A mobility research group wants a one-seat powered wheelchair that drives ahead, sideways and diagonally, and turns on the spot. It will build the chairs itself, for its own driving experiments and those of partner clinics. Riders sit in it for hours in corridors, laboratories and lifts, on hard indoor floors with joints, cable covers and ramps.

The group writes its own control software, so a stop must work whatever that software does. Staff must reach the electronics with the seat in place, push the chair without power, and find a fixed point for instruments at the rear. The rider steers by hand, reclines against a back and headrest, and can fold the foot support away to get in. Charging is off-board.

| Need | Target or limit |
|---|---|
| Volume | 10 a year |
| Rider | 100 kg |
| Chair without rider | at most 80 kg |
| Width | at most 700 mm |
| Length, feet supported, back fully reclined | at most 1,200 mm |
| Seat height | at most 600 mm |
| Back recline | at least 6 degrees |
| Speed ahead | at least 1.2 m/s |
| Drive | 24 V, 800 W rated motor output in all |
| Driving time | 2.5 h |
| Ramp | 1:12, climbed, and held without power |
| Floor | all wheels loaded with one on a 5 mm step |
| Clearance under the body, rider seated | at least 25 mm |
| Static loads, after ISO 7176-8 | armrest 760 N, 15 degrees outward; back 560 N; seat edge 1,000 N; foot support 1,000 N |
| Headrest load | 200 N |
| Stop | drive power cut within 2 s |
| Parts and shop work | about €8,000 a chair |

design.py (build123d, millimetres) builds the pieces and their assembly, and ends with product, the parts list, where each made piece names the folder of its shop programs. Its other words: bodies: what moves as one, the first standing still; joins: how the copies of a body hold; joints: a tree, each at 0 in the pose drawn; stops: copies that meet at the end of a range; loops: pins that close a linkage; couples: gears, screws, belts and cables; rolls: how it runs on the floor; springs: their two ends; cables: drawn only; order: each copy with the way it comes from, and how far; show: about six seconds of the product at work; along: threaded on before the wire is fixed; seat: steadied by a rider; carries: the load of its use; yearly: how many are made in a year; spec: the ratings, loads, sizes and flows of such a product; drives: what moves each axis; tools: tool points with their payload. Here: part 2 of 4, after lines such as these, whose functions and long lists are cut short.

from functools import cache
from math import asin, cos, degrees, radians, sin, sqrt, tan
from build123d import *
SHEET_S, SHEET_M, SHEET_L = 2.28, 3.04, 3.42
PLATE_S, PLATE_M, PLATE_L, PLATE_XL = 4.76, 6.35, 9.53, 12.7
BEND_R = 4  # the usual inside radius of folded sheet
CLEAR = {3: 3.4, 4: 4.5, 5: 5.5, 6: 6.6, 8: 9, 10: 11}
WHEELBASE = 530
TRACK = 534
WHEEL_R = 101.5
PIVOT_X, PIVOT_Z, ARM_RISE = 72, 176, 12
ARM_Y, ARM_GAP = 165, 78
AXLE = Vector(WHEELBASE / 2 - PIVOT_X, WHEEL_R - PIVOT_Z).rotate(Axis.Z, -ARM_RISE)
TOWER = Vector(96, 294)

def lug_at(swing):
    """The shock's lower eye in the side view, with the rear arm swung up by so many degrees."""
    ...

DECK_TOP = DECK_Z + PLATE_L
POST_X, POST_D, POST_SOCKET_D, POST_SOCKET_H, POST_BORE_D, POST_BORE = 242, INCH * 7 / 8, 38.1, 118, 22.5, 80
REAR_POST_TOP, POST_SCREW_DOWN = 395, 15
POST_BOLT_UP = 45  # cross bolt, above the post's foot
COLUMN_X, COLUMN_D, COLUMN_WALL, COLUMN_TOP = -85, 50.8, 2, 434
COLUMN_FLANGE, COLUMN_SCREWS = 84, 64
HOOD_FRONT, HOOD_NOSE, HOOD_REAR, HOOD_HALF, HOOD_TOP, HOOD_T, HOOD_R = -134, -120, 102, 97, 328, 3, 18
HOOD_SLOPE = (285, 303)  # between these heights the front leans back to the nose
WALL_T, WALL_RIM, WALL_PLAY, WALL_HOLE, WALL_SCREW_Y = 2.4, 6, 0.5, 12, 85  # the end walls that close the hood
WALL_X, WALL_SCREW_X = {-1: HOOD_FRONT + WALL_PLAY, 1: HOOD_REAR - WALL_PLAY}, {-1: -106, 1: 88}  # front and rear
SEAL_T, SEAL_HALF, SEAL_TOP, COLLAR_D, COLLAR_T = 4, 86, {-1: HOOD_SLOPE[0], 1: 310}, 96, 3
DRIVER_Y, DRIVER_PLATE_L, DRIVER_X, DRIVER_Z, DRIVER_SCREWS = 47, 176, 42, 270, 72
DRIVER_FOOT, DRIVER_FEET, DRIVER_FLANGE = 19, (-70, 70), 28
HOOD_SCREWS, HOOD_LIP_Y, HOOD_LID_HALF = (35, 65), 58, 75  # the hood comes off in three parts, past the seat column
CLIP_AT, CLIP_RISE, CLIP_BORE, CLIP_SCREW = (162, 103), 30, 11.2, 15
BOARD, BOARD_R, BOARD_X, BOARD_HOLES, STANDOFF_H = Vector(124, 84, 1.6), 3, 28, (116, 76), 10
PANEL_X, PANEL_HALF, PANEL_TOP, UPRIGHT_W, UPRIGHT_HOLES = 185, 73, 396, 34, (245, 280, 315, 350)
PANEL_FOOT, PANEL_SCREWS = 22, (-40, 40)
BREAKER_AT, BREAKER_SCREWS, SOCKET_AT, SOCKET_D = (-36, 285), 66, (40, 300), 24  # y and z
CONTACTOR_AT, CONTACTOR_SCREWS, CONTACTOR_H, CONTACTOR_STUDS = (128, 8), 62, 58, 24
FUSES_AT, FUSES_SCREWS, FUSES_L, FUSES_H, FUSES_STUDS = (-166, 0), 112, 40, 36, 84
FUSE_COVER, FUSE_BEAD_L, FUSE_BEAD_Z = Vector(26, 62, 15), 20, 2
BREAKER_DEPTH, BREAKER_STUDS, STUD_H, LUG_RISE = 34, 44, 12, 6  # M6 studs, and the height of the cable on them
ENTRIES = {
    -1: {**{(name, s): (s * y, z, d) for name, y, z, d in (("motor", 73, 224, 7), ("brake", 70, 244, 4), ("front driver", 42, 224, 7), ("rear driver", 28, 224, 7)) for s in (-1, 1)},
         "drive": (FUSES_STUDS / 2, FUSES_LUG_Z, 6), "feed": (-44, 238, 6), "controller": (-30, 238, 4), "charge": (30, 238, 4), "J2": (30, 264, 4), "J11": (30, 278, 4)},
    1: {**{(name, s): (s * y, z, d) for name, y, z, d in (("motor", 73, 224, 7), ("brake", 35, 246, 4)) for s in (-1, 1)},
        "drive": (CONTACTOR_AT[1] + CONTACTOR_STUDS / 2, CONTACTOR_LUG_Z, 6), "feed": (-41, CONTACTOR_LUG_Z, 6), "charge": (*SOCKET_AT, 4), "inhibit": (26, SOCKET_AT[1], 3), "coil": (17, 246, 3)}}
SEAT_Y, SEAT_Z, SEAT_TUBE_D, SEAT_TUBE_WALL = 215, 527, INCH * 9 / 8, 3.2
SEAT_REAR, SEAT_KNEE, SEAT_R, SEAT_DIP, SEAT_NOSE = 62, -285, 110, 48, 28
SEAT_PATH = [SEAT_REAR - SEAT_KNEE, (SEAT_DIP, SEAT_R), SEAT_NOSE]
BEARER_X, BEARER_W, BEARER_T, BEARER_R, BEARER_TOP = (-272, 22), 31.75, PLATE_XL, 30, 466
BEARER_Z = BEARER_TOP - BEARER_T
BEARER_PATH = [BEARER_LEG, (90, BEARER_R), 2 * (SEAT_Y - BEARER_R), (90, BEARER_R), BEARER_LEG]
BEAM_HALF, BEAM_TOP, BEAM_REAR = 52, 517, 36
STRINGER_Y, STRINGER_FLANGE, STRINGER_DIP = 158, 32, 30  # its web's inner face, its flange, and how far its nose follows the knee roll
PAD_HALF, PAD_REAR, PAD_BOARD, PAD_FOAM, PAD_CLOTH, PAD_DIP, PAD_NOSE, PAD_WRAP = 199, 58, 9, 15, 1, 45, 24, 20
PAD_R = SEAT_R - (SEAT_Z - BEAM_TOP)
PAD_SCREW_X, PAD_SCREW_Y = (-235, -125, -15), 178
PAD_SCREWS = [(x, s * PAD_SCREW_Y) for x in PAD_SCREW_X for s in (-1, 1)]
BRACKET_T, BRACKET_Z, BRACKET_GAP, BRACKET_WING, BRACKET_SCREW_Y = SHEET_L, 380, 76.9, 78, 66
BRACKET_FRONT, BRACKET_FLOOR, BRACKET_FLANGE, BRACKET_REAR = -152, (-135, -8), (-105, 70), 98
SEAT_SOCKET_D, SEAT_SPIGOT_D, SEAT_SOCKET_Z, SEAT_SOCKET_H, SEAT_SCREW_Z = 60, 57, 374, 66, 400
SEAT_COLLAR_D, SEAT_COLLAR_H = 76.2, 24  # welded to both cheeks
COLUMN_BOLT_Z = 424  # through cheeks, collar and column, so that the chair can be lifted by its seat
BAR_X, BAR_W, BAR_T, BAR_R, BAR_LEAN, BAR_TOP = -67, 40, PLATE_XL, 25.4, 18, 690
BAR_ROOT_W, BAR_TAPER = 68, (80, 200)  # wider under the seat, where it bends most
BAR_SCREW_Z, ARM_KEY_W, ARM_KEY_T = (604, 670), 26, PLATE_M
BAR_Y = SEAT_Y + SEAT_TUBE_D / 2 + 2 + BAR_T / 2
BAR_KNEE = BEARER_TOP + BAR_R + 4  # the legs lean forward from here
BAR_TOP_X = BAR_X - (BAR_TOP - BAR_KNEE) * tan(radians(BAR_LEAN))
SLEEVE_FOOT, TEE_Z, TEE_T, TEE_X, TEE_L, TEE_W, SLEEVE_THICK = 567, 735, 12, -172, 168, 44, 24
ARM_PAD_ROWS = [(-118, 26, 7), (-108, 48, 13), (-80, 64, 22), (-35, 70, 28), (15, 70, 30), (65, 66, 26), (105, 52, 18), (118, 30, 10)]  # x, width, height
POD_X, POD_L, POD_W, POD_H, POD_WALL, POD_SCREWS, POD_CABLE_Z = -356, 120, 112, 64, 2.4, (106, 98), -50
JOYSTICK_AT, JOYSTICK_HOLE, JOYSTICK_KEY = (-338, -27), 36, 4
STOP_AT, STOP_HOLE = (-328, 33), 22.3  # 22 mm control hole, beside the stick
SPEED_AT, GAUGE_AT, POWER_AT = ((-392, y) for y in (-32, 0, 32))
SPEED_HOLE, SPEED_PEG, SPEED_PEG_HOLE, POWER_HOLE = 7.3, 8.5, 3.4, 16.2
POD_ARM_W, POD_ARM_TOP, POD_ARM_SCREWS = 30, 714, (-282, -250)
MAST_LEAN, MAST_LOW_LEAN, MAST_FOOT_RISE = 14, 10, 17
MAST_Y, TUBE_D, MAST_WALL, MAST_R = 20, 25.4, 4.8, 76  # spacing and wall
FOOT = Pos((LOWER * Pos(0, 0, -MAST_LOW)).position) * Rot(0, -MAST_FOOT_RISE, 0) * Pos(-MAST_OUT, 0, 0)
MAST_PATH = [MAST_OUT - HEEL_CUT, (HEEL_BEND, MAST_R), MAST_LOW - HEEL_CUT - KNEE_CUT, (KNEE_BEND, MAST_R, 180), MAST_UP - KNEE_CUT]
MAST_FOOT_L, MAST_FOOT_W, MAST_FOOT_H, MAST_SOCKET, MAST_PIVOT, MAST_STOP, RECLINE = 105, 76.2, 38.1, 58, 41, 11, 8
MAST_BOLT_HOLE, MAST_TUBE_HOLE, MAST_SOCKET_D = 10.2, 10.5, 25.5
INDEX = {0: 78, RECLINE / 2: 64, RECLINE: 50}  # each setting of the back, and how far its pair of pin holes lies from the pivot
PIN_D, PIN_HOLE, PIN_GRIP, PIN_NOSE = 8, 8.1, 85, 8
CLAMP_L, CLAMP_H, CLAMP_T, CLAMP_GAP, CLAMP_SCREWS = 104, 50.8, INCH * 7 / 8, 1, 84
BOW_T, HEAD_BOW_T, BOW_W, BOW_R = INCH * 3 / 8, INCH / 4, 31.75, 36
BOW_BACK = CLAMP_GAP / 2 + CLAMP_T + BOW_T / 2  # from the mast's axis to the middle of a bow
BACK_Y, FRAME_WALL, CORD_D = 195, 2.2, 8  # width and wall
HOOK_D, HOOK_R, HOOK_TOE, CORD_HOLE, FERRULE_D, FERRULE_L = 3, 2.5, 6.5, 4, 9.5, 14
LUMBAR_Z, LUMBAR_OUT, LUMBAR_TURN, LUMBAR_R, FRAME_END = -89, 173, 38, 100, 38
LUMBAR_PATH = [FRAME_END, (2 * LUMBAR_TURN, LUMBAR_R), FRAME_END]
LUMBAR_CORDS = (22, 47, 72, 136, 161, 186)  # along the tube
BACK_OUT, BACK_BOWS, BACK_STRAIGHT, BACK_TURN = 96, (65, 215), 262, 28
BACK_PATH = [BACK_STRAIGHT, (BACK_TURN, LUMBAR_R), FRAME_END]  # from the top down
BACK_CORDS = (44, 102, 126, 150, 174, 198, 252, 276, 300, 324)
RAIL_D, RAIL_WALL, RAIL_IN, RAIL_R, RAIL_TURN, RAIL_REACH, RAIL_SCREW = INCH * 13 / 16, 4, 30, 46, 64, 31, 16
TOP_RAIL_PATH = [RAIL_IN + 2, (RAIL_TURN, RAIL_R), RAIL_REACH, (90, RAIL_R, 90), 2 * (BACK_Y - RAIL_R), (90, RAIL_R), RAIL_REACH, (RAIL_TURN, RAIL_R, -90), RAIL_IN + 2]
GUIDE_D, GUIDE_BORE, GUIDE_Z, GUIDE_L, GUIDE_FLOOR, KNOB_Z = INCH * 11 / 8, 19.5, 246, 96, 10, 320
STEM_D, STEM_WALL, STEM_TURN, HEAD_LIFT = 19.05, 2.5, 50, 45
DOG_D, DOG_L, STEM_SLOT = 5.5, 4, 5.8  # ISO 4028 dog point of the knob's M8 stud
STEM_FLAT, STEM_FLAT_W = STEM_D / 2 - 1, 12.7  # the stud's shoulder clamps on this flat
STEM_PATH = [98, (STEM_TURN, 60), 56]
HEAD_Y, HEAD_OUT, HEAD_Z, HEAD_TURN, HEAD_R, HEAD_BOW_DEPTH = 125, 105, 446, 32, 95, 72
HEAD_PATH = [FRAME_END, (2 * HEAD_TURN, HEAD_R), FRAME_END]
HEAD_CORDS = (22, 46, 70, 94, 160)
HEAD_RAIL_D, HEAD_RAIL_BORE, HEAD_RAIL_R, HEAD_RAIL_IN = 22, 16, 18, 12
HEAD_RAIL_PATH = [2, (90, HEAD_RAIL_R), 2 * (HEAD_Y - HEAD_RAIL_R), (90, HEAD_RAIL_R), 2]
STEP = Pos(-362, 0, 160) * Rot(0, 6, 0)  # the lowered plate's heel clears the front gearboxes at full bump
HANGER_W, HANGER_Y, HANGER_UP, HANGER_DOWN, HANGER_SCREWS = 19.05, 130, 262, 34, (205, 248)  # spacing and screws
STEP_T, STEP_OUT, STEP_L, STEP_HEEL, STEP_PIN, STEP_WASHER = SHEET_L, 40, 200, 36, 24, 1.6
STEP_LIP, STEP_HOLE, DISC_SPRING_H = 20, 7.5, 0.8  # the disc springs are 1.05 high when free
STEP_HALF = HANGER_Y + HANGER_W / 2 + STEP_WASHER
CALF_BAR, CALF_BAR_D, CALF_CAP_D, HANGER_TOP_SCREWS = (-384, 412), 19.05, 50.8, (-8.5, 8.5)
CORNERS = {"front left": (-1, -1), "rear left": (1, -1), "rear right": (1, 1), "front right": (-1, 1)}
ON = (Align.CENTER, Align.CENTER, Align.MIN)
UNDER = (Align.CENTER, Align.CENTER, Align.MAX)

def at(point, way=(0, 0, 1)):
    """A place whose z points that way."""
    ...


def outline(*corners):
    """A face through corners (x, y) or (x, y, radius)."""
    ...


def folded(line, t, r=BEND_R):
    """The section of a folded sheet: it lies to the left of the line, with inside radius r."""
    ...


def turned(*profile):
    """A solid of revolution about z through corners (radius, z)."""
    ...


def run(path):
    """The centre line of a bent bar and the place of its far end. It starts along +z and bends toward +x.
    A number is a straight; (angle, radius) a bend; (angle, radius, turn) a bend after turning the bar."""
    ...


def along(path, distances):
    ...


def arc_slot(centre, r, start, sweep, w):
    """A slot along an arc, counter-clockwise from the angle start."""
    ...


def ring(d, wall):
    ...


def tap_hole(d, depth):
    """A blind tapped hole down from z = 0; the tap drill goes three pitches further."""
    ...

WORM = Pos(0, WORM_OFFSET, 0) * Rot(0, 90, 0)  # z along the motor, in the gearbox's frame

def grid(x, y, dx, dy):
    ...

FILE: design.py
def make_post_socket():
    r, bore = POST_SOCKET_D / 2, POST_BORE_D / 2
    with BuildPart() as part:
        add(turned((0, 0), (r, 0), (r, POST_SOCKET_H - 1), (r - 1, POST_SOCKET_H), (bore, POST_SOCKET_H), (bore, POST_SOCKET_H - POST_BORE), (0, POST_SOCKET_H - POST_BORE)))
        with Locations(at((0, 0, 0), (0, 0, -1))):
            add(tap_hole(10, 20), mode=Mode.SUBTRACT)
        with Locations(at((0, 0, POST_SOCKET_H - POST_SCREW_DOWN), (0, 1, 0))):
            Cylinder(8 / 2, r, align=ON, mode=Mode.SUBTRACT)
        with Locations(at((0, 0, POST_SOCKET_H - POST_BORE + POST_BOLT_UP), (0, 1, 0))):
            Cylinder(CLEAR[6] / 2, POST_SOCKET_D, mode=Mode.SUBTRACT)
    return part.part


POST_Z = DECK_TOP + POST_SOCKET_H - POST_BORE
FRONT_POST_L, REAR_POST_L = BEAM_TOP - SHEET_L - POST_Z, REAR_POST_TOP - POST_Z


def post(length):
    """Its top is tapped M6, and a cross bolt keeps it in its socket."""
    with BuildPart() as part:
        Cylinder(POST_D / 2, length, align=ON)
        chamfer(part.edges().filter_by(GeomType.CIRCLE), 1)
        with Locations((0, 0, length)):
            add(tap_hole(6, 15), mode=Mode.SUBTRACT)
        with Locations(at((0, 0, POST_BOLT_UP), (0, 1, 0))):
            Cylinder(CLEAR[6] / 2, POST_D, mode=Mode.SUBTRACT)
    return part.part


def make_front_post():
    return post(FRONT_POST_L)


def make_rear_post():
    # It bears nothing: a free post for accessories
    return post(REAR_POST_L)


def make_seat_column():
    with BuildPart() as part:
        extrude(ring(COLUMN_D, COLUMN_WALL), COLUMN_TOP - DECK_TOP)
        with Locations(at((0, 0, COLUMN_BOLT_Z - DECK_TOP), (0, 1, 0))):
            Cylinder(CLEAR[8] / 2, COLUMN_D, mode=Mode.SUBTRACT)
    return part.part


def make_column_flange():
    with BuildPart() as part:
        with BuildSketch():
            RectangleRounded(COLUMN_FLANGE, COLUMN_FLANGE, 10)
            Circle(COLUMN_D / 2 + 0.15, mode=Mode.SUBTRACT)
            with GridLocations(COLUMN_SCREWS, COLUMN_SCREWS, 2, 2):
                Circle(CLEAR[6] / 2, mode=Mode.SUBTRACT)
        extrude(amount=PLATE_S)
    return part.part


# ---- Electrics
DRIVER_PLATE_H = HOOD_TOP - HOOD_T - DECK_TOP


def make_driver_plate():
    """Heat spreader for two drivers; its web rises from y = 0, both flanges point to +y and the upper one carries the hood."""
    with BuildPart() as part:
        extrude(Plane.YZ * folded([(DRIVER_FLANGE, DRIVER_PLATE_H), (0, DRIVER_PLATE_H), (0, 0), (DRIVER_FLANGE, 0)], SHEET_M), DRIVER_PLATE_L / 2, both=True)
        with Locations(*((s * DRIVER_PLATE_L / 2, 0, DRIVER_PLATE_H) for s in (1, -1))):
            Box(DRIVER_PLATE_L - 2 * HOOD_SCREWS[0] - 22, 60, 22, mode=Mode.SUBTRACT)  # a hex key reaches the foot's screws here
        with Locations(*((x, DRIVER_FOOT, 0) for x in DRIVER_FEET)):
            Cylinder(CLEAR[5] / 2, 3 * SHEET_M, mode=Mode.SUBTRACT)
        with Locations(*((s * HOOD_SCREWS[0], HOOD_SCREWS[1] - DRIVER_Y, DRIVER_PLATE_H) for s in (1, -1))):
            Cylinder(3 / 2, 3 * SHEET_M, mode=Mode.SUBTRACT)
        with Locations(*(at((x, 0, z), (0, 1, 0)) for x, z in grid(0, DRIVER_Z - DECK_TOP, 2 * DRIVER_X, DRIVER_SCREWS))):
            Cylinder(3 / 2, 3 * SHEET_M, mode=Mode.SUBTRACT)
    return part.part


def make_driver_sink():
    with BuildPart() as part:
        Box(72, DRIVER_SCREWS + 10, 3, align=ON)
        with GridLocations(10, 0, 8, 1):
            Box(2, 60, 14, align=ON)
        with GridLocations(0, DRIVER_SCREWS, 1, 2):
            Hole(CLEAR[3] / 2)
    return part.part


def make_driver_board():
    with BuildPart() as part:
        with Locations((0, 0, 14)):
            Box(72, 60, 1.6, align=ON)
            with Locations((-20, 12), (-4, 12)):
                Cylinder(6.5, 20, align=ON)  # bus capacitors
            with Locations((20, 20)):
                Box(14, 7, 10, align=ON)  # keyed signal socket
    return part.part


def make_driver_terminals():
    """Supply and motor, two poles each."""
    with BuildPart() as part:
        with Locations((0, -21, 15.6)):
            Box(48, 14, 14, align=ON)
        with Locations((0, -21, 29.6)):
            with GridLocations(11.5, 0, 4, 1):
                Cylinder(3.5, 6, mode=Mode.SUBTRACT)
    return part.part


def make_controller_board():
    with BuildPart() as part:
        with BuildSketch():
            RectangleRounded(BOARD.X, BOARD.Y, BOARD_R)
            with GridLocations(*BOARD_HOLES, 2, 2):
                Circle(3.2 / 2, mode=Mode.SUBTRACT)
        extrude(amount=BOARD.Z)
    return part.part


def make_standoff():
    with BuildPart() as part:
        with BuildSketch():
            RegularPolygon(5.5 / 2, 6, major_radius=False)
        extrude(amount=STANDOFF_H)
        Cylinder(1.5, 6, align=UNDER)
        with Locations((0, 0, STANDOFF_H)):
            Cylinder(1.5, 7, align=UNDER, mode=Mode.SUBTRACT)
    return part.part


HOOD_HOLES = grid(0, 0, 2 * HOOD_SCREWS[0], 2 * HOOD_SCREWS[1])


def make_hood_side_left():
    """Smoked acrylic. The underside of its roof lies on z = 0, and it stands 1 mm above the deck, so that the hood drains and breathes."""
    roof, inner = HOOD_TOP - HOOD_T, HOOD_HALF - HOOD_T
    low = DECK_TOP + 1 - roof
    with BuildPart() as part:
        extrude(Plane.YZ * folded([(-inner, low), (-inner, 0), (-HOOD_LIP_Y, 0)], HOOD_T, HOOD_R), -HOOD_FRONT, both=True)
        side = outline((HOOD_FRONT, low), (HOOD_REAR, low), (HOOD_REAR, HOOD_T), (HOOD_NOSE, HOOD_T), (HOOD_NOSE, HOOD_SLOPE[1] - roof), (HOOD_FRONT, HOOD_SLOPE[0] - roof))
        extrude(Plane.XZ * side, HOOD_HALF, both=True, mode=Mode.INTERSECT)
        with Locations(*HOOD_HOLES[::2]):
            Hole(4 / 2)
    return part.part


def make_hood_side_right():
    return mirror(make_hood_side_left(), Plane.XZ)


def make_hood_lid():
    """Its fork slides off the seat column."""
    with BuildPart() as part:
        with BuildSketch():
            with Locations(((HOOD_NOSE + HOOD_REAR) / 2, 0)):
                RectangleRounded(HOOD_REAR - HOOD_NOSE, 2 * HOOD_LID_HALF, 6)
            with Locations((HOOD_NOSE, 0)):
                SlotCenterToCenter(2 * (COLUMN_X - HOOD_NOSE), COLUMN_D + 3, mode=Mode.SUBTRACT)
            with Locations(*HOOD_HOLES):
                Circle(4 / 2, mode=Mode.SUBTRACT)
        extrude(amount=HOOD_T)
    return part.part


def hood_wall(end, line):
    """An end wall whose outer face follows that line in x and z of the product; rim and feet point inward, and the hood laps over the rim."""
    half, roof, lip = HOOD_HALF - HOOD_T - WALL_PLAY, HOOD_TOP - HOOD_T - WALL_PLAY, HOOD_LIP_Y - WALL_PLAY

    def section(inset):
        side = [(half - inset, DECK_TOP + inset), (half - inset, roof - inset, HOOD_R - inset), (lip - inset, roof - inset), (lip - inset, roof + HOOD_T - inset)]
        return Plane.YZ * outline(*side, *((-y, *rest) for y, *rest in side[::-1]))

    def band(start, stop):
        return Plane.XZ * outline(*((x - end * start, z) for x, z in line), *((x - end * stop, z) for x, z in line[::-1]))

    with BuildPart() as hollow:
        extrude(section(WALL_T), -HOOD_FRONT, both=True)
        extrude(band(WALL_T, 2 * WALL_RIM), HOOD_HALF, both=True, mode=Mode.INTERSECT)
    with BuildPart() as part:
        extrude(section(0), -HOOD_FRONT, both=True)
        extrude(band(0, WALL_RIM), HOOD_HALF, both=True, mode=Mode.INTERSECT)
        add(hollow.part, mode=Mode.SUBTRACT)
        with BuildSketch(Plane.XY.offset(DECK_TOP)):
            for x, y in grid(WALL_SCREW_X[end], 0, 0, 2 * WALL_SCREW_Y):
                add(outline((WALL_X[end], y - 7), (WALL_X[end], y + 7), (x - end * 7, y + 7, 5), (x - end * 7, y - 7, 5)))
                with Locations((x, y)):
                    Circle(CLEAR[5] / 2, mode=Mode.SUBTRACT)
        extrude(amount=SHEET_M)
        with Locations(*(at((WALL_X[end], y, z), (1, 0, 0)) for y, z, _ in ENTRIES[end].values())):
            Cylinder(WALL_HOLE / 2, 2 * WALL_RIM, mode=Mode.SUBTRACT)
    return part.part


def make_hood_front_wall():
    nose = HOOD_NOSE + WALL_PLAY
    return hood_wall(-1, [(WALL_X[-1], DECK_TOP), (WALL_X[-1], HOOD_SLOPE[0]), (nose, HOOD_SLOPE[1]), (nose, HOOD_TOP)])


def make_hood_rear_wall():
    return hood_wall(1, [(WALL_X[1], DECK_TOP), (WALL_X[1], HOOD_TOP)])


def cable_seal(end):
    """Closed-cell foam over a wall's holes, drawn in y and z of the product. The leads are threaded through before their contacts go into the plugs."""
    with BuildPart() as part:
        with BuildSketch():
            add(outline((-SEAL_HALF, DECK_TOP), (SEAL_HALF, DECK_TOP), (SEAL_HALF, SEAL_TOP[end], 8), (-SEAL_HALF, SEAL_TOP[end], 8)))
            for y, z, d in ENTRIES[end].values():
                with Locations((y, z)):
                    Circle(d / 2, mode=Mode.SUBTRACT)
        extrude(amount=SEAL_T)
    return part.part


def make_front_cable_seal():
    return cable_seal(-1)


def make_rear_cable_seal():
    return cable_seal(1)


def make_column_collar():
    """Rubber, stretched round the column; it sheds spills over the lid's fork."""
    with BuildPart() as part:
        Cylinder(COLLAR_D / 2, COLLAR_T, align=ON)
        Hole(COLUMN_D / 2 - 0.4)
    return part.part


def make_cable_clamp():
    """It holds one motor's two leads; its screw stands on the z axis."""
    with BuildPart() as part:
        with BuildSketch(Plane.XZ):
            add(outline((7, 0), (7, SHEET_M), (4 - CLIP_SCREW, SHEET_M), (4 - CLIP_SCREW, CLIP_RISE), (-4 - CLIP_SCREW, CLIP_RISE), (-4 - CLIP_SCREW, 0)))
            with Locations((-CLIP_SCREW, CLIP_RISE)):
                Circle(CLIP_BORE / 2 + 2)
                Circle(CLIP_BORE / 2, mode=Mode.SUBTRACT)
        extrude(amount=5, both=True)
        Cylinder(CLEAR[5] / 2, 3 * SHEET_M, mode=Mode.SUBTRACT)
    return part.part


def make_rear_panel():
    """Its front face lies on z = 0, with x up from the deck; the perforated uprights and the foot point to +z, the rear."""
    high, start = PANEL_TOP - DECK_TOP, BEND_R + SHEET_M + 3
    with BuildPart() as part:
        extrude(Plane.YZ.offset(start) * folded([(-PANEL_HALF, UPRIGHT_W), (-PANEL_HALF, 0), (PANEL_HALF, 0), (PANEL_HALF, UPRIGHT_W)], SHEET_M), high - start, dir=(1, 0, 0))
        extrude(Plane.XZ * folded([(0, PANEL_FOOT + 10), (0, 0), (2 * start, 0)], SHEET_M), PANEL_HALF - 15, both=True)
        with Locations(*(at((z - DECK_TOP, 0, UPRIGHT_W - 13), (0, 1, 0)) for z in UPRIGHT_HOLES)):
            Cylinder(6, 2 * PANEL_HALF, mode=Mode.SUBTRACT)
        with Locations(*(at((0, y, PANEL_FOOT), (1, 0, 0)) for y in PANEL_SCREWS)):
            Cylinder(CLEAR[5] / 2, 3 * SHEET_M, mode=Mode.SUBTRACT)
        with BuildSketch():
            with Locations((BREAKER_AT[1] - DECK_TOP, -BREAKER_AT[0])):
                RectangleRounded(40, 18, 3)
                with GridLocations(BREAKER_SCREWS, 0, 2, 1):
                    Circle(CLEAR[4] / 2)
            with Locations((SOCKET_AT[1] - DECK_TOP, -SOCKET_AT[0])):
                Circle(SOCKET_D / 2)
            with Locations((high - 32, 0)):
                SlotOverall(100, 32, rotation=90)  # hand hold
        extrude(amount=SHEET_M, mode=Mode.SUBTRACT)
    return part.part


def make_main_breaker():
    with BuildPart() as part:
        Box(BREAKER_SCREWS + 14, 38, BREAKER_DEPTH, align=UNDER)
        Box(38, 16, 5, align=ON)
        with Locations((7, 0, 0)):
            Box(9, 12, 17, align=ON)  # handle
        with GridLocations(BREAKER_STUDS, 0, 2, 1):
            Cylinder(3, BREAKER_DEPTH + STUD_H, align=UNDER)  # studs
        with GridLocations(BREAKER_SCREWS, 0, 2, 1):
            Cylinder(2, 9, align=UNDER, mode=Mode.SUBTRACT)
    return part.part


def make_charge_socket():
    """Three-pole XLR socket that snaps into a 24 mm hole, for an off-board charger."""
    r = SOCKET_D / 2
    with BuildPart() as part:
        add(turned((0, -22), (r - 2, -22), (r - 2, -SHEET_M - 4), (r + 0.4, -SHEET_M - 0.1), (r - 0.1, -SHEET_M - 0.1), (r - 0.1, 0), (r + 3, 0), (r + 3, 2.5),
                   (9.6, 2.5), (9.6, -12), (7.8, -12), (7.8, 2), (0, 2)))
        with Locations((0, 0, 2)):
            with PolarLocations(4, 3, angular_range=270):
                Cylinder(1.2, 12, align=UNDER, mode=Mode.SUBTRACT)
    return part.part


def make_contactor():
    with BuildPart() as part:
        with BuildSketch():
            SlotOverall(CONTACTOR_SCREWS + 14, 30, rotation=90)
            with GridLocations(0, CONTACTOR_SCREWS, 1, 2):
                Circle(CLEAR[5] / 2, mode=Mode.SUBTRACT)
        extrude(amount=SHEET_M)
        Box(40, 44, CONTACTOR_H, align=ON)
        with GridLocations(0, CONTACTOR_STUDS, 1, 2):
            Cylinder(3, CONTACTOR_H + STUD_H, align=ON)  # studs
    return part.part


def make_fuse_block():
    with BuildPart() as part:
        Box(FUSES_L, FUSES_SCREWS + 14, SHEET_M, align=ON)
        with GridLocations(0, FUSES_SCREWS, 1, 2):
            Hole(CLEAR[5] / 2)
        Box(FUSES_L, 96, FUSES_H, align=ON)
        Box(FUSE_COVER.X - 4.2, FUSE_COVER.Y - 4.2, FUSES_H + FUSE_BEAD_Z, align=ON)
        with Locations((0, 0, FUSES_H + FUSE_BEAD_Z)):
            Box(FUSE_COVER.X - 3.2, FUSE_BEAD_L, 1, align=ON)  # bead for the cover
        with GridLocations(0, 10, 1, 6):
            Box(19, 5, FUSES_H + 12, align=ON)  # blade fuses
        with GridLocations(0, FUSES_STUDS, 1, 2):
            Cylinder(3, FUSES_H + STUD_H, align=ON)  # plus and minus studs
    return part.part


def make_fuse_cover():
    """Its long walls snap over the block's bead."""
    with BuildPart() as part:
        with BuildSketch():
            RectangleRounded(FUSE_COVER.X, FUSE_COVER.Y, 3)
        extrude(amount=FUSE_COVER.Z)
        Box(FUSE_COVER.X - 4, FUSE_COVER.Y - 4, FUSE_COVER.Z - 2, align=ON, mode=Mode.SUBTRACT)
        with Locations((0, 0, FUSE_BEAD_Z - 0.1)):
            Box(FUSE_COVER.X - 3, FUSE_BEAD_L + 1, 1.3, align=ON, mode=Mode.SUBTRACT)
    return part.part


def make_stud_boot():
    """It covers an M6 stud with its nut and lugs; one or two cables leave it along x."""
    with BuildPart() as part:
        with BuildSketch():
            add(outline((-8.5, -8.5, 8), (18, -8.5), (18, 8.5), (-8.5, 8.5, 8)))
        extrude(amount=2 * LUG_RISE)
        Cylinder(7, STUD_H + 3, align=ON)
        Cylinder(2.8, STUD_H + 0.5, align=ON, mode=Mode.SUBTRACT)
        with Locations((0, 0, LUG_RISE)):
            Box(18, 13, 6.6, align=(Align.MIN, Align.CENTER, Align.CENTER), mode=Mode.SUBTRACT)
    return part.part


# ---- Seat
MAST_PIVOT_AT = (FOOT * Pos(MAST_PIVOT, 0, 0)).position
MAST_STOP_AT = (FOOT * Pos(MAST_STOP, 0, 0)).position
PIN_AT = (FOOT * Pos(MAST_PIVOT - INDEX[0], 0, 0)).position
BRACKET_BOLTS = [(x, s * BRACKET_SCREW_Y) for x in (BAR_X, BEARER_X[1]) for s in (-1, 1)]


def make_seat_bracket():
    """A hat section; x is the product's, z = 0 its underside."""
    half, top, clear = BRACKET_GAP / 2 + BRACKET_T, BEARER_Z - BRACKET_Z, BEND_R + BRACKET_T + 2
    hat = [(-BRACKET_WING, top - BRACKET_T), (-half, top - BRACKET_T), (-half, 0), (half, 0), (half, top - BRACKET_T), (BRACKET_WING, top - BRACKET_T)]
    side = outline((BRACKET_FLOOR[0], 0), (BRACKET_FLOOR[1], 0), (BRACKET_FLOOR[1], clear), (40, clear), (BRACKET_REAR, 24, 10), (BRACKET_REAR, top - clear, 10),
                   (BRACKET_FLANGE[1], top - clear), (BRACKET_FLANGE[1], top), (BRACKET_FLANGE[0], top), (BRACKET_FLANGE[0], top - clear),
                   (BRACKET_FRONT, top - 18, 10), (BRACKET_FRONT, 22, 10), (BRACKET_FLOOR[0], clear))
    pivot = (MAST_PIVOT_AT.X, MAST_PIVOT_AT.Z - BRACKET_Z)
    with BuildPart() as part:
        extrude(Plane.YZ * folded(hat, BRACKET_T), -BRACKET_FRONT, both=True)
        extrude(Plane.XZ * side, BRACKET_WING, both=True, mode=Mode.INTERSECT)
        with BuildSketch(Plane.XZ):
            with Locations(pivot):
                Circle(MAST_BOLT_HOLE / 2)
                with Locations(*(Vector(-r, 0).rotate(Axis.Z, MAST_FOOT_RISE - setting) for setting, r in INDEX.items())):
                    Circle(PIN_HOLE / 2)
            add(arc_slot(pivot, MAST_PIVOT - MAST_STOP, 180 + MAST_FOOT_RISE - RECLINE, RECLINE, MAST_BOLT_HOLE))  # its ends stop the mast while the pin is out
            with Locations((COLUMN_X, COLUMN_BOLT_Z - BRACKET_Z)):
                Circle(CLEAR[8] / 2)
        extrude(amount=half, both=True, mode=Mode.SUBTRACT)
        with Locations((COLUMN_X, 0)):
            Cylinder(SEAT_SPIGOT_D / 2 + 0.15, 3 * BRACKET_T, mode=Mode.SUBTRACT)
        with Locations(*((x, y, top) for x, y in BRACKET_BOLTS)):
            Cylinder(CLEAR[8] / 2, 3 * BRACKET_T, mode=Mode.SUBTRACT)
    return part.part


def make_bracket_gusset():
    """It takes the wing's load into the cheek. The origin lies where the two meet, with x outward and y up; its waist lets the hood's side pass."""
    corner = BEND_R + 2
    with BuildPart() as part:
        extrude(outline((corner, 0), (34, 0), (34, -8), (13, -14, 8), (8, -60), (0, -60), (0, -corner)), BRACKET_T / 2, both=True)
    return part.part


SEAT_SPIGOT_L = BRACKET_Z + BRACKET_T - SEAT_SOCKET_Z


def make_seat_socket():
    r, bore, floor = SEAT_SOCKET_D / 2, COLUMN_D / 2 + 0.1, COLUMN_TOP - SEAT_SOCKET_Z
    with BuildPart() as part:
        add(turned((bore + 1, 0), (SEAT_SPIGOT_D / 2, 0), (SEAT_SPIGOT_D / 2, SEAT_SPIGOT_L), (r, SEAT_SPIGOT_L), (r, SEAT_SOCKET_H - SEAT_COLLAR_H),
                   (SEAT_COLLAR_D / 2, SEAT_SOCKET_H - SEAT_COLLAR_H), (SEAT_COLLAR_D / 2, SEAT_SOCKET_H), (20, SEAT_SOCKET_H), (20, floor), (bore, floor), (bore, 1)))
        with Locations(at((0, 0, SEAT_SCREW_Z - SEAT_SOCKET_Z), (-1, 0, 0))):
            Cylinder(6 / 2, r, align=ON, mode=Mode.SUBTRACT)
        with Locations(at((0, 0, COLUMN_BOLT_Z - SEAT_SOCKET_Z), (0, 1, 0))):
            Cylinder(CLEAR[8] / 2, SEAT_COLLAR_D, mode=Mode.SUBTRACT)
    return part.part


def make_seat_beam():
    """A channel, open downward; the underside of its top lies on z = 0."""
    inner, low, front = BEAM_HALF - SHEET_L, BEARER_TOP - BEAM_TOP + SHEET_L, BEARER_X[0] - BEARER_W / 2 + 2
    with BuildPart() as part:
        extrude(Plane.YZ.offset(front) * folded([(-inner, low), (-inner, 0), (inner, 0), (inner, low)], SHEET_L, BEND_R + 0.5), BEAM_REAR - front, dir=(1, 0, 0))
        with Locations((BAR_X, 0, low)):
            Box(BAR_ROOT_W + 10, 2 * BEAM_HALF, 3, mode=Mode.SUBTRACT)  # clear of the armrest bar
        with Locations((-POST_X, 0, SHEET_L)):
            Cylinder(CLEAR[6] / 2, 3 * SHEET_L, mode=Mode.SUBTRACT)
    return part.part


def make_seat_stringer_right():
    """An angle that carries the board's edge, whose underside lies on z = 0. Its web rises from y = 0, straddles the front bearer and runs on under the knee roll."""
    low, foot, relief, front = BEARER_TOP - BEAM_TOP, BEARER_Z - BEAM_TOP, -SHEET_L - BEND_R - 4, SEAT_KNEE + 5
    x0, x1 = (BEARER_X[0] + s * (BEARER_W / 2 + 0.25) for s in (-1, 1))
    tip = Vector(SEAT_KNEE, -PAD_R) + Vector(0, PAD_R).rotate(Axis.Z, STRINGER_DIP)
    with BuildPart() as part:
        extrude(Plane.YZ.offset(front) * folded([(SHEET_L, low), (SHEET_L, -SHEET_L), (STRINGER_FLANGE, -SHEET_L)], SHEET_L), BEAM_REAR - front, dir=(1, 0, 0))
        with BuildSketch(Plane.XZ):
            with BuildLine():
                roll = RadiusArc(tip, (SEAT_KNEE, 0), PAD_R)
                Polyline(roll @ 1, (SEAT_KNEE, relief), (x1 + 30, relief), (x1 + 30, low), (x1 + 10, foot), (x1, foot), (x1, low), (x0, low), (x0, foot), (x0 - 10, foot), tip - Vector(0, 10), tip)
            make_face()
        extrude(amount=-SHEET_L)
        with Locations(*((x, PAD_SCREW_Y - STRINGER_Y) for x in PAD_SCREW_X)):
            Cylinder(CLEAR[4] / 2, 3 * SHEET_L, mode=Mode.SUBTRACT)
    return part.part


def make_seat_stringer_left():
    return mirror(make_seat_stringer_right(), Plane.XZ)


HANGER_BRACKET_Y = HANGER_Y + HANGER_W / 2  # its inner face
HANGER_HOLES = [(BEARER_X[0] + dx, s * (HANGER_BRACKET_Y + PLATE_XL / 2)) for s in (-1, 1) for dx in HANGER_TOP_SCREWS]


def flat_bow(path, t, w, holes, d):
    """A flat bar bent to a U; holes: (across the U, across the bar), from the middle of its back."""
    line = run(path)[0]
    with BuildPart() as part:
        sweep(Face.make_rect(t, w), line)
        for across, sideways in holes:
            with Locations(line @ 0.5 + Vector(across, sideways, 0)):
                Cylinder(d / 2, 2 * t, mode=Mode.SUBTRACT)
    return part.part


def make_front_bearer():
    return flat_bow(BEARER_PATH, BEARER_T, BEARER_W, [(y, x - BEARER_X[0]) for x, y in HANGER_HOLES], CLEAR[6])


def make_rear_bearer():
    return flat_bow(BEARER_PATH, BEARER_T, BEARER_W, [(s * BRACKET_SCREW_Y, 0) for s in (-1, 1)], CLEAR[8])


def make_seat_tube():
    with BuildPart() as part:
        sweep(ring(SEAT_TUBE_D, SEAT_TUBE_WALL), run(SEAT_PATH)[0])
    return part.part


def pad_layer(z, t):
    """A layer of the seat pad, z above the board's underside: level from the rear, then rolled down at the knees."""
    r, dip = PAD_R + z, radians(PAD_DIP)
    corner = Vector(SEAT_KNEE - r * tan(dip / 2), z)
    nose = corner + Vector(-cos(dip), -sin(dip)) * (r * tan(dip / 2) + PAD_NOSE)
    return Plane.XZ * folded([(nose.X, nose.Y), (corner.X, corner.Y), (PAD_REAR, z)], t, r)


BOARD_PATH = [PAD_REAR - SEAT_KNEE, (PAD_DIP, PAD_R + PAD_BOARD / 2), PAD_NOSE]


def make_seat_board():
    """Veneers, glued up over a form."""
    with BuildPart() as part:
        extrude(pad_layer(0, PAD_BOARD), PAD_HALF, both=True)
        with Locations(*PAD_SCREWS):
            Cylinder(3 / 2, 3 * PAD_BOARD, mode=Mode.SUBTRACT)
        with Locations((-POST_X, 0)):
            Cylinder(7, 3 * PAD_BOARD, mode=Mode.SUBTRACT)  # room for the post's screw
    return part.part


def make_seat_foam():
    with BuildPart() as part:
        extrude(pad_layer(PAD_BOARD, PAD_FOAM), PAD_HALF, both=True)
    return part.part


PAD_T = PAD_BOARD + PAD_FOAM
COVER_R = (PAD_T + PAD_CLOTH) / 2
COVER_PATH = [PAD_WRAP, (180, COVER_R), PAD_REAR - SEAT_KNEE, (PAD_DIP, PAD_R + PAD_T + PAD_CLOTH / 2), PAD_NOSE, (180, COVER_R), PAD_WRAP]


def make_seat_cover():
    """It wraps round both ends of the pad and is glued under the board."""
    start = Plane((PAD_REAR - PAD_WRAP, 0, -PAD_CLOTH / 2), x_dir=(0, 0, 1), z_dir=(1, 0, 0))
    with BuildPart() as part:
        sweep(start * Face.make_rect(PAD_CLOTH, 2 * PAD_HALF), start * run(COVER_PATH)[0])
    return part.part


# ---- Armrests
BAR_SLOPE = tan(radians(BAR_LEAN))
SLEEVE = Pos(BAR_TOP_X, 0, BAR_TOP) * Rot(0, -BAR_LEAN, 0)
ARM_KEY_SCREWS = (BAR_SCREW_Z[1] - BAR_SCREW_Z[0]) / cos(radians(BAR_LEAN))
ARM_KEY = Plane((0, BAR_T / 2, (sum(BAR_SCREW_Z) / 2 - BAR_TOP) / cos(radians(BAR_LEAN))), x_dir=(0, 0, 1), z_dir=(0, 1, 0))  # on the bar's +y face, in the sleeve's frame


def bar_x(z):
    return BAR_X - (z - BAR_KNEE) * BAR_SLOPE


def make_armrest_bar():
    """One U for both armrests, bolted and not welded; x is the product's, z = 0 its underside."""
    y, top, knee, w = BAR_Y + BAR_T / 2, BAR_TOP - BEARER_Z, BAR_KNEE - BEARER_Z, BAR_W / 2
    side = outline((BAR_X - w, 0), (BAR_X + w, 0), (BAR_X + w, knee), (BAR_TOP_X + w, top), (BAR_TOP_X - w, top), (BAR_X - w, knee))
    edge = [(w, -BAR_TAPER[1]), (BAR_ROOT_W / 2, -BAR_TAPER[0], 100), (BAR_ROOT_W / 2, BAR_TAPER[0], 100), (w, BAR_TAPER[1])]
    with BuildPart() as part:
        extrude(Plane.YZ * folded([(-y, top), (-y, 0), (y, 0), (y, top)], BAR_T, BAR_R), 200, both=True)
        extrude(Plane.XZ * side, y, both=True, mode=Mode.INTERSECT)
        extrude(Pos(BAR_X, 0) * outline(*edge, *((-a, *rest) for a, *rest in edge[::-1])), BAR_T)
        with Locations(*(at((bar_x(z), 0, z - BEARER_Z), (0, 1, 0)) for z in BAR_SCREW_Z)):
            Cylinder(8 / 2, 2 * y, mode=Mode.SUBTRACT)
        with Locations(*BRACKET_BOLTS[:2]):
            Cylinder(CLEAR[8] / 2, 3 * BAR_T, mode=Mode.SUBTRACT)
    return part.part


def make_armrest_sleeve():
    """It slips over the bar, along z, and flares into the tee under the pad."""
    level = lambda x, z: Plane(SLEEVE.inverse() * Pos(x, 0, z))
    with BuildPart() as part:
        for z, w in ((SLEEVE_FOOT, BAR_W + 9), (TEE_Z - 30, BAR_W + 15), (TEE_Z - 12, BAR_W + 30), (TEE_Z, BAR_W + 62)):
            with BuildSketch(level(bar_x(z), z)):
                RectangleRounded(w, SLEEVE_THICK, 7)
        loft(ruled=True)
        with BuildSketch(level(TEE_X, TEE_Z)):
            RectangleRounded(TEE_L, TEE_W, 14)
        extrude(amount=TEE_T)
        for z in (SLEEVE_FOOT, BAR_TOP):
            with BuildSketch(level(bar_x(z), z)):
                Rectangle(BAR_W + 0.8, BAR_T + 0.8)
        loft(ruled=True, mode=Mode.SUBTRACT)
        with BuildSketch(ARM_KEY):
            SlotCenterToCenter(ARM_KEY_SCREWS, ARM_KEY_W + 0.6)
        extrude(amount=SLEEVE_THICK, mode=Mode.SUBTRACT)
    return part.part


def make_armrest_key():
    """Screwed to the bar in the sleeve's window: it keeps the sleeve on, and the screws clamp metal only."""
    with BuildPart() as part:
        with BuildSketch():
            SlotCenterToCenter(ARM_KEY_SCREWS, ARM_KEY_W)
            with GridLocations(ARM_KEY_SCREWS, 0, 2, 1):
                Circle(CLEAR[8] / 2, mode=Mode.SUBTRACT)
        extrude(amount=ARM_KEY_T)
    return part.part


def make_armrest_pad():
    """Integral-skin foam with a flat underside and 8 degrees of draft."""
    with BuildPart() as part:
        for x, w, h in ARM_PAD_ROWS:
            r, lean = 0.7 * h, h * tan(radians(8))
            with BuildSketch(Plane.YZ.offset(x)):
                add(outline((-w / 2, 0), (w / 2, 0), (w / 2 - lean, h, r), (lean - w / 2, h, r)))
        loft()
    return part.part


POD_HOLES = grid(POD_X, 0, *POD_SCREWS)


def make_joystick_arm():
    """Drawn in x and z of the product; it takes the hand's force from the panel to the armrest bar."""
    half, foot, knee, tip = POD_ARM_W / 2, BAR_SCREW_Z[0] - 16, POD_ARM_TOP - POD_ARM_W, POD_X + POD_L / 2 + 2
    with BuildPart() as part:
        with BuildSketch():
            add(outline((bar_x(foot) + half, foot, 8), (bar_x(POD_ARM_TOP) + half, POD_ARM_TOP, 20), (tip, POD_ARM_TOP), (tip, knee + 6, 6), (bar_x(knee) - half, knee, 15), (bar_x(foot) - half, foot, 8)))
            with Locations(*((bar_x(z), z) for z in BAR_SCREW_Z)):
                Circle(CLEAR[8] / 2, mode=Mode.SUBTRACT)
        extrude(amount=PLATE_XL)
        with Locations(*(at((x, POD_ARM_TOP, PLATE_XL / 2), (0, 1, 0)) for x in POD_ARM_SCREWS)):
            add(tap_hole(6, 13), mode=Mode.SUBTRACT)
    return part.part


def make_joystick_panel():
    nose, tail, half = POD_X - POD_L / 2, POD_ARM_SCREWS[1] + 12, POD_W / 2
    side = [(nose, half, 8), (POD_X + POD_L / 2 + 4, half, 8), (tail, 12, 8)]
    with BuildPart() as part:
        with BuildSketch():
            add(outline(*side, *((x, -y, r) for x, y, r in side[::-1])))
            for d, holes in ((JOYSTICK_HOLE, [JOYSTICK_AT]), (STOP_HOLE, [STOP_AT, GAUGE_AT]), (POWER_HOLE, [POWER_AT]), (SPEED_HOLE, [SPEED_AT]), (SPEED_PEG_HOLE, [(SPEED_AT[0] + SPEED_PEG, SPEED_AT[1])]),
                             (CLEAR[4], POD_HOLES), (CLEAR[6], [(x, 0) for x in POD_ARM_SCREWS])):
                with Locations(*holes):
                    Circle(d / 2, mode=Mode.SUBTRACT)
            with Locations((JOYSTICK_AT[0] - JOYSTICK_HOLE / 2, JOYSTICK_AT[1])):
                Rectangle(6, JOYSTICK_KEY + 0.2, mode=Mode.SUBTRACT)  # the stick's key points ahead
        extrude(amount=PLATE_S)
    return part.part

def make_joystick_pod():
    with BuildPart() as part:
        with BuildSketch():
            RectangleRounded(POD_L, POD_W, 8)
        extrude(amount=-POD_H)
        fillet(part.edges().group_by(Axis.Z)[0], 6)
        with BuildSketch():
            RectangleRounded(POD_L - 2 * POD_WALL, POD_W - 2 * POD_WALL, 6)
            with GridLocations(*POD_SCREWS, 2, 2):
                Circle(6, mode=Mode.SUBTRACT)
        extrude(amount=POD_WALL + 1 - POD_H, mode=Mode.SUBTRACT)
        with GridLocations(*POD_SCREWS, 2, 2):
            Cylinder(3.4 / 2, 12, align=UNDER, mode=Mode.SUBTRACT)
        with Locations(at((POD_L / 2, 0, POD_CABLE_Z + PLATE_S), (1, 0, 0))):
            Cylinder(4.5, 4 * POD_WALL, mode=Mode.SUBTRACT)  # cable
    return part.part


def make_joystick():
    """Body with its key, bezel, boot and twist grip."""
    r = JOYSTICK_HOLE / 2 - 0.2
    with BuildPart() as part:
        add(turned((0, -36), (r, -36), (r, 0), (24, 0), (24, 4), (18, 6), (17, 12), (13, 13), (12, 20), (8, 21), (6, 30), (11, 36), (15, 58, 8), (12, 72, 6), (0, 74)))
        with Locations((-r, 0)):
            Box(5, JOYSTICK_KEY, 4, align=UNDER)
    return part.part


def make_power_button():
    with BuildPart() as part:
        add(turned((0, -26), (7, -26), (7, -15), (8, -15), (8, 0), (9, 0), (9, 1), (8, 2), (6.5, 2), (6.5, 1.5), (5.5, 1.5), (5.5, 2), (0, 2)))
        with Locations((0, 0, -26)):
            with GridLocations(6, 6, 2, 2):
                Box(2.8, 0.5, 7, align=UNDER)  # switch and lamp
    return part.part


def make_battery_gauge():
    with BuildPart() as part:
        add(turned((0, -30), (10, -30), (10, -14), (11, -14), (11, 0), (14, 0), (14, 4, 1.5), (0, 4)))
        with Locations((0, 0, 4)):
            with GridLocations(0, 4, 1, 5):
                Box(8, 2.5, 1, mode=Mode.SUBTRACT)  # its five lamps
    return part.part


def make_speed_potentiometer():
    """It seats under the panel on z = 0, where a peg clocks it."""
    with BuildPart() as part:
        add(turned((0, -10), (10, -10), (10, 0), (3.5, 0), (3.5, 8), (3, 8), (3, 18), (0, 18)))
        with Locations((SPEED_PEG, 0)):
            Cylinder(1.4, 2.5, align=ON)
        with Locations((3, 0, 18)):
            Box(3, 6, 9, align=UNDER, mode=Mode.SUBTRACT)
    return part.part


def make_speed_knob():
    with BuildPart() as part:
        add(turned((8, 0), (10, 0), (9, 16, 1.5), (0, 16), (0, 2.5), (8, 2.5)))
        with BuildSketch():
            Circle(2.985)  # it grips the 6 mm shaft
            with Locations((3, 0)):
                Rectangle(3, 6, mode=Mode.SUBTRACT)
        extrude(amount=13, mode=Mode.SUBTRACT)
        Cylinder(3.1, 8, align=ON, mode=Mode.SUBTRACT)
        with Locations((-6, 0, 16)):
            Box(8, 1, 1, mode=Mode.SUBTRACT)  # pointer
    return part.part


def make_stop_body():
    with BuildPart() as part:
        add(turned((0, -18), (9.2, -18), (10, -16), (9.5, -16), (9.5, -13), (11, -13), (11, 0), (14.75, 0), (14.75, 11, 1.2), (9, 11), (9, 30), (0, 30)))
    return part.part


def make_stop_head():
    with BuildPart() as part:
        add(turned((0, 30), (9, 30), (9, 20), (20, 20, 1.5), (20, 39, 9.5), (0, 39)))
    return part.part


def make_stop_contacts():
    with BuildPart() as part:
        with Locations((0, 0, -13)):
            Box(29.5, 29.5, 6, align=UNDER)
            with GridLocations(10, 0, 2, 1):
                Box(9.7, 38, 34, align=UNDER)
        add(turned((0, -18.2), (10.1, -18.2), (10.1, -16), (9.55, -16), (9.55, -13), (0, -13)), mode=Mode.SUBTRACT)
    return part.part


# ---- Mast, back and headrest
def make_mast_foot():
    """The tubes are bonded deep in its sockets and both bolts pass through them, so that no weld lies where the mast bends most. The sockets' floors lie on x = 0."""
    with BuildPart() as part:
        with Locations((MAST_SOCKET - MAST_FOOT_L / 2, 0, 0)):
            Box(MAST_FOOT_L, MAST_FOOT_W, MAST_FOOT_H)
        with Locations(*(at((0, s * MAST_Y, 0), (1, 0, 0)) for s in (1, -1))):
            Cylinder(MAST_SOCKET_D / 2, MAST_SOCKET, align=ON, mode=Mode.SUBTRACT)
        for d, holes in ((MAST_BOLT_HOLE, (MAST_PIVOT, MAST_STOP)), (PIN_HOLE, [MAST_PIVOT - r for r in INDEX.values()])):
            with Locations(*(at((x, 0, 0), (0, 1, 0)) for x in holes)):
                Cylinder(d / 2, MAST_FOOT_W, mode=Mode.SUBTRACT)
    return part.part


def make_recline_pin():
    """Its shoulder lies on z = 0."""
    # The button in its handle frees two balls at its nose; they aren't drawn
    r, tip = PIN_D / 2 - 0.03, -PIN_GRIP - PIN_NOSE
    with BuildPart() as part:
        add(turned((0, tip), (r - 1, tip), (r, tip + 2), (r, 0), (7, 0), (7, 26), (3, 26), (3, 31), (0, 31)))
        with BuildSketch(Plane.XY.offset(15)):
            SlotOverall(44, 15)
        extrude(amount=12)
    return part.part


def make_mast_tube():
    with BuildPart() as part:
        sweep(ring(TUBE_D, MAST_WALL), run(MAST_PATH)[0])
        with Locations(*(at((0, 0, z), (0, 1, 0)) for z in (MAST_PIVOT, MAST_STOP))):
            Cylinder(MAST_TUBE_HOLE / 2, TUBE_D, mode=Mode.SUBTRACT)
    return part.part


def make_mast_clamp():
    """One half; its back lies on z = 0 and the tubes run along y."""
    with BuildPart() as part:
        Box(CLAMP_L, CLAMP_H, CLAMP_T, align=ON)
        with Locations(*(at((s * MAST_Y, 0, CLAMP_T + CLAMP_GAP / 2), (0, 1, 0)) for s in (1, -1))):
            Cylinder(TUBE_D / 2, CLAMP_H, mode=Mode.SUBTRACT)
        with GridLocations(CLAMP_SCREWS, 0, 2, 1):
            Hole(CLEAR[6] / 2)
    return part.part


def bow_path(tube_y, depth, t=BOW_T):
    """A bow's legs lie against the inner sides of two frame tubes."""
    half = tube_y - TUBE_D / 2 - t / 2
    return [depth - BOW_R, (90, BOW_R), 2 * (half - BOW_R), (90, BOW_R), depth - BOW_R]


LUMBAR_BOW_PATH, BACK_BOW_PATH = (bow_path(BACK_Y, out + 6 - BOW_BACK) for out in (LUMBAR_OUT, BACK_OUT))
HEAD_BOW_PATH = bow_path(HEAD_Y, HEAD_BOW_DEPTH, HEAD_BOW_T)
BOW_HOLES = grid(0, 0, CLAMP_SCREWS, 0)


def make_lumbar_bow():
    return flat_bow(LUMBAR_BOW_PATH, BOW_T, BOW_W, BOW_HOLES, CLEAR[6])


def make_back_bow():
    return flat_bow(BACK_BOW_PATH, BOW_T, BOW_W, BOW_HOLES, CLEAR[6])


def make_head_bow():
    return flat_bow(HEAD_BOW_PATH, HEAD_BOW_T, BOW_W, [], 0)


def frame_tube(path, cords, way, screws=()):
    """A side tube with cord holes in the wall that faces y = way; screws: (along the tube, side, clearance hole)."""
    with BuildPart() as part:
        sweep(ring(TUBE_D, FRAME_WALL), run(path)[0])
        for s, side, d in [*((s, way, CORD_HOLE) for s in cords), *screws]:
            with Locations(at(along(path, [s])[0], (0, side, 0))):
                Cylinder(d / 2, TUBE_D, align=ON, mode=Mode.SUBTRACT)
    return part.part


def make_lumbar_tube_left():
    return frame_tube(LUMBAR_PATH, LUMBAR_CORDS, 1)


def make_lumbar_tube_right():
    return mirror(make_lumbar_tube_left(), Plane.XZ)


def make_back_tube_left():
    return frame_tube(BACK_PATH, BACK_CORDS, -1, [(RAIL_SCREW, -1, CLEAR[4])])


def make_back_tube_right():
    return mirror(make_back_tube_left(), Plane.XZ)


def make_head_tube_left():
    return frame_tube(HEAD_PATH, HEAD_CORDS, 1)


def make_head_tube_right():
    return mirror(make_head_tube_left(), Plane.XZ)


def cord(tube_y):
    """Stretched, as it sits. A wire hook is crimped to each end: its toe goes into the hole first, and lies behind the wall, along x, once the cord is swung across."""
    wall = tube_y - TUBE_D / 2
    ferrule, toe = wall - 2 - FERRULE_L, wall + FRAME_WALL + HOOK_D / 2 + 0.15
    with BuildPart() as part:
        Cylinder(CORD_D / 2, 2 * ferrule)
        for s in (1, -1):
            end = Plane((0, 0, s * ferrule), x_dir=(1, 0, 0), z_dir=(0, 0, s))
            add(end * turned((0, 0), (FERRULE_D / 2, 0), (FERRULE_D / 2, FERRULE_L, 2), (0, FERRULE_L)))
            sweep(end * Face(Wire.make_circle(HOOK_D / 2)), end * run([toe - ferrule - HOOK_R, (90, HOOK_R), HOOK_TOE])[0])
    return part.part


def make_head_rail():
    """It closes the headrest's top; its spigots go down from z = 0."""
    with BuildPart() as part:
        sweep(ring(HEAD_RAIL_D, (HEAD_RAIL_D - HEAD_RAIL_BORE) / 2), run(HEAD_RAIL_PATH)[0])
        r, bore = TUBE_D / 2 - FRAME_WALL - 0.2, HEAD_RAIL_BORE / 2
        with Locations((0, 0), (2 * HEAD_Y, 0)):
            add(turned((bore, 0), (r, 0), (r, 1 - HEAD_RAIL_IN), (r - 0.8, -HEAD_RAIL_IN), (bore, -HEAD_RAIL_IN)))
    return part.part


def make_top_rail():
    with BuildPart() as part:
        sweep(ring(RAIL_D, RAIL_WALL), run(TOP_RAIL_PATH)[0])
        for y, way in ((0, 1), (2 * BACK_Y, -1)):
            with Locations(at((0, y, RAIL_IN - RAIL_SCREW), (0, way, 0))):
                Cylinder(4 / 2, RAIL_D, align=ON, mode=Mode.SUBTRACT)
    return part.part


def make_headrest_guide():
    r, bore = GUIDE_D / 2, GUIDE_BORE / 2
    with BuildPart() as part:
        add(turned((3, 0), (r, 0), (r, GUIDE_L - 1), (r - 1, GUIDE_L), (bore, GUIDE_L), (bore, GUIDE_FLOOR), (3, GUIDE_FLOOR)))
        with Locations(at((0, 0, KNOB_Z - GUIDE_Z), (1, 0, 0))):
            Cylinder(8 / 2, r, align=ON, mode=Mode.SUBTRACT)
    return part.part


DOG_Z = KNOB_Z - GUIDE_Z - GUIDE_FLOOR
SLOT_ENDS = (DOG_Z - HEAD_LIFT + (STEM_SLOT - DOG_D) / 2, DOG_Z + 1)


def make_headrest_stem():
    """The knob's dog point runs in its slot, so that it neither turns nor pulls out."""
    with BuildPart() as part:
        sweep(ring(STEM_D, STEM_WALL), run(STEM_PATH)[0])
        for floor, w in ((0, STEM_SLOT), (STEM_FLAT, STEM_FLAT_W)):
            with BuildSketch(Plane.YZ.offset(-floor)):
                with Locations((0, sum(SLOT_ENDS) / 2)):
                    SlotCenterToCenter(SLOT_ENDS[1] - SLOT_ENDS[0], w, rotation=90)
            extrude(amount=-STEM_D, mode=Mode.SUBTRACT)
    return part.part


KNOB_STUD = 12


def make_headrest_knob():
    """Star knob with its M8 stud; the hub's face lies on z = 0."""
    with BuildPart() as part:
        add(turned((0, -KNOB_STUD - DOG_L), (DOG_D / 2, -KNOB_STUD - DOG_L), (DOG_D / 2, -KNOB_STUD), (4, -KNOB_STUD), (4, 0), (9, 0), (9, 6), (25, 9, 3), (25, 23, 6), (0, 24)))
        with Locations((0, 0, 5)):
            with PolarLocations(28, 7):
                Cylinder(7.5, 20, align=ON, mode=Mode.SUBTRACT)
    return part.part


def make_armrest_tie():
    """Round the armrest bar and the two leads before it."""
    section = Pos(-2.1, 0) * Face.make_rect(BAR_W * cos(radians(BAR_LEAN)) + 4.2, BAR_T)
    with BuildPart() as part:
        with BuildSketch():
            add(section)
            offset(amount=1.2)
            add(section, mode=Mode.SUBTRACT)
        extrude(amount=2.4, both=True)
    return part.part


# ---- Footrest
HANGER_BOLTS = [(p.X, p.Z) for p in ((STEP * Pos(0, 0, z)).position for z in HANGER_SCREWS)]


def make_hanger_bracket():
    """Drawn in x and z of the product; it hangs under the front bearer."""
    x0, x1 = BEARER_X[0] - BEARER_W / 2, BEARER_X[0] + BEARER_W / 2
    with BuildPart() as part:
        with BuildSketch():
            add(outline((x1, BEARER_Z), (x0 - 4, BEARER_Z), (x0 - 14, 440, 10), (CALF_BAR[0] - 22, 440, 20), (CALF_BAR[0] - 22, 386, 20), (-356, 380, 8), (-356, 345, 10),
                        (-318, 345, 8), (-312, 318, 10), (-280, 318, 10), (-276, 385, 20), (x1, 400, 20)))
            with Locations((-298, 395)):
                SlotOverall(60, 20, rotation=75, mode=Mode.SUBTRACT)
            for d, holes in ((CLEAR[6], HANGER_BOLTS), (CLEAR[8], [CALF_BAR])):
                with Locations(*holes):
                    Circle(d / 2, mode=Mode.SUBTRACT)
        extrude(amount=PLATE_XL)
        with Locations(*(at((BEARER_X[0] + dx, BEARER_Z, PLATE_XL / 2), (0, 1, 0)) for dx in HANGER_TOP_SCREWS)):
            add(tap_hole(6, 14), mode=Mode.SUBTRACT)
    return part.part


def make_footrest_hanger():
    with BuildPart() as part:
        with BuildSketch(Plane.XY.offset(-HANGER_DOWN)):
            RectangleRounded(HANGER_W, HANGER_W, 3)
        extrude(amount=HANGER_DOWN + HANGER_UP)
        for d, z in ((8.2, 0), (6, -STEP_PIN), *((6, z) for z in HANGER_SCREWS)):
            with Locations(at((0, 0, z), (0, 1, 0))):
                Cylinder(d / 2, HANGER_W, mode=Mode.SUBTRACT)
    return part.part


def make_calf_bar():
    with BuildPart() as part:
        Cylinder(CALF_BAR_D / 2, 2 * HANGER_BRACKET_Y)
        with Locations(*(at((0, 0, s * HANGER_BRACKET_Y), (0, 0, s)) for s in (1, -1))):
            add(tap_hole(8, 16), mode=Mode.SUBTRACT)
    return part.part


def make_calf_bar_cap():
    r = CALF_CAP_D / 2
    with BuildPart() as part:
        add(turned((CLEAR[8] / 2, 0), (r, 0), (r, 2), (r - 10, 6), (CLEAR[8] / 2, 6)))
    return part.part


def make_footplate():
    """As it lies when let down: the underside on z = 0, the toe toward -x, the pivot above the origin. A lip down at the toe and one up at the heel stiffen it."""
    half, pivot, clear = STEP_HALF + STEP_T, STEP_OUT + STEP_T, STEP_T + BEND_R + 2
    toe, heel = clear - STEP_L, STEP_HEEL - clear
    side = outline((toe, 0), (heel, 0), (heel, clear), (STEP_HEEL, clear), (STEP_HEEL, pivot + 13, 10), (-30, pivot + 13, 20), (-120, 26, 30), (toe, 19, 6))
    lips = folded([(STEP_T - STEP_L, STEP_T - STEP_LIP), (STEP_T - STEP_L, 0), (STEP_HEEL, 0), (STEP_HEEL, STEP_LIP)], STEP_T)
    with BuildPart() as part:
        extrude(Plane.YZ * folded([(-half, pivot + 13), (-half, 0), (half, 0), (half, pivot + 13)], STEP_T), STEP_L, both=True)
        extrude(Plane.XZ * side, half, both=True, mode=Mode.INTERSECT)
        extrude(Plane.XZ * lips, STEP_HALF - BEND_R, both=True)
        with BuildSketch(Plane.XZ):
            with Locations((0, pivot)):
                Circle(8.2 / 2)
            add(arc_slot((0, pivot), STEP_PIN, -90, 90, 8.2))  # its ends stop the plate, up and down
        extrude(amount=half, both=True, mode=Mode.SUBTRACT)
        with BuildSketch():
            with Locations(((STEP_HEEL - STEP_L) / 2, 0)):
                with GridLocations(42, 66, 5, 4):
                    Circle(STEP_HOLE / 2)  # grip and drain, too small for a finger
        extrude(amount=STEP_T, mode=Mode.SUBTRACT)
    return part.part


def make_stop_pin():
    """Shoulder screw 8 x 10, M6, ISO 7379; the shoulder's end lies on z = 0."""
    with BuildPart() as part:
        add(turned((0, -11), (2.5, -11), (3, -10.5), (3, 0), (3.98, 0), (3.98, 10), (6.5, 10), (6.5, 15.5), (0, 15.5)))
        with BuildSketch(Plane.XY.offset(15.5)):
            RegularPolygon(2, 6, major_radius=False)
        extrude(amount=-3, mode=Mode.SUBTRACT)
    return part.part


# ---- Places
X, Y, Z = Vector(1, 0, 0), Vector(0, 1, 0), Vector(0, 0, 1)
SIDES = (-1, 1)  # left, right
UPRIGHT = Rot(90, 0, 0)  # a plate drawn in x and z; its thickness runs toward -y
FLIP = [Location(), Rot(180, 0, 0)]
HALF_TURN = [Location(), Rot(0, 0, 180)]


def frame(origin, x_way, z_way):
    return Plane(Vector(origin), x_dir=x_way, z_dir=z_way).location


def beside(side, inner_y, t):
    """An upright plate whose inner face lies at that distance from the middle."""
    return Pos(0, side * inner_y + t * (side > 0), 0) * UPRIGHT


def by_middle(path):
    return Pos(-(run(path)[0] @ 0.5))


def shock_at(sx, sy):
    way = (lug_at(0) - TOWER).normalized()
    way = Vector(sx * way.X, 0, way.Y)
    return frame((sx * TOWER.X, sy * ARM_Y, TOWER.Y), Y.cross(way), way)


ARMS = [Rot(0, 0, 90 - 90 * sx) * Pos(PIVOT_X, sx * sy * ARM_Y, PIVOT_Z) * UPRIGHT * Rot(0, 0, ARM_RISE) for sx, sy in CORNERS.values()]
GEARBOXES = [arm * Pos(AXLE) for arm in ARMS]
MOTORS = [box * WORM for box in GEARBOXES]
WHEELS = [Pos(sx * WHEELBASE / 2, sy * TRACK / 2, WHEEL_R) * Rot(-90 * sy, 0, 0) for sx, sy in CORNERS.values()]
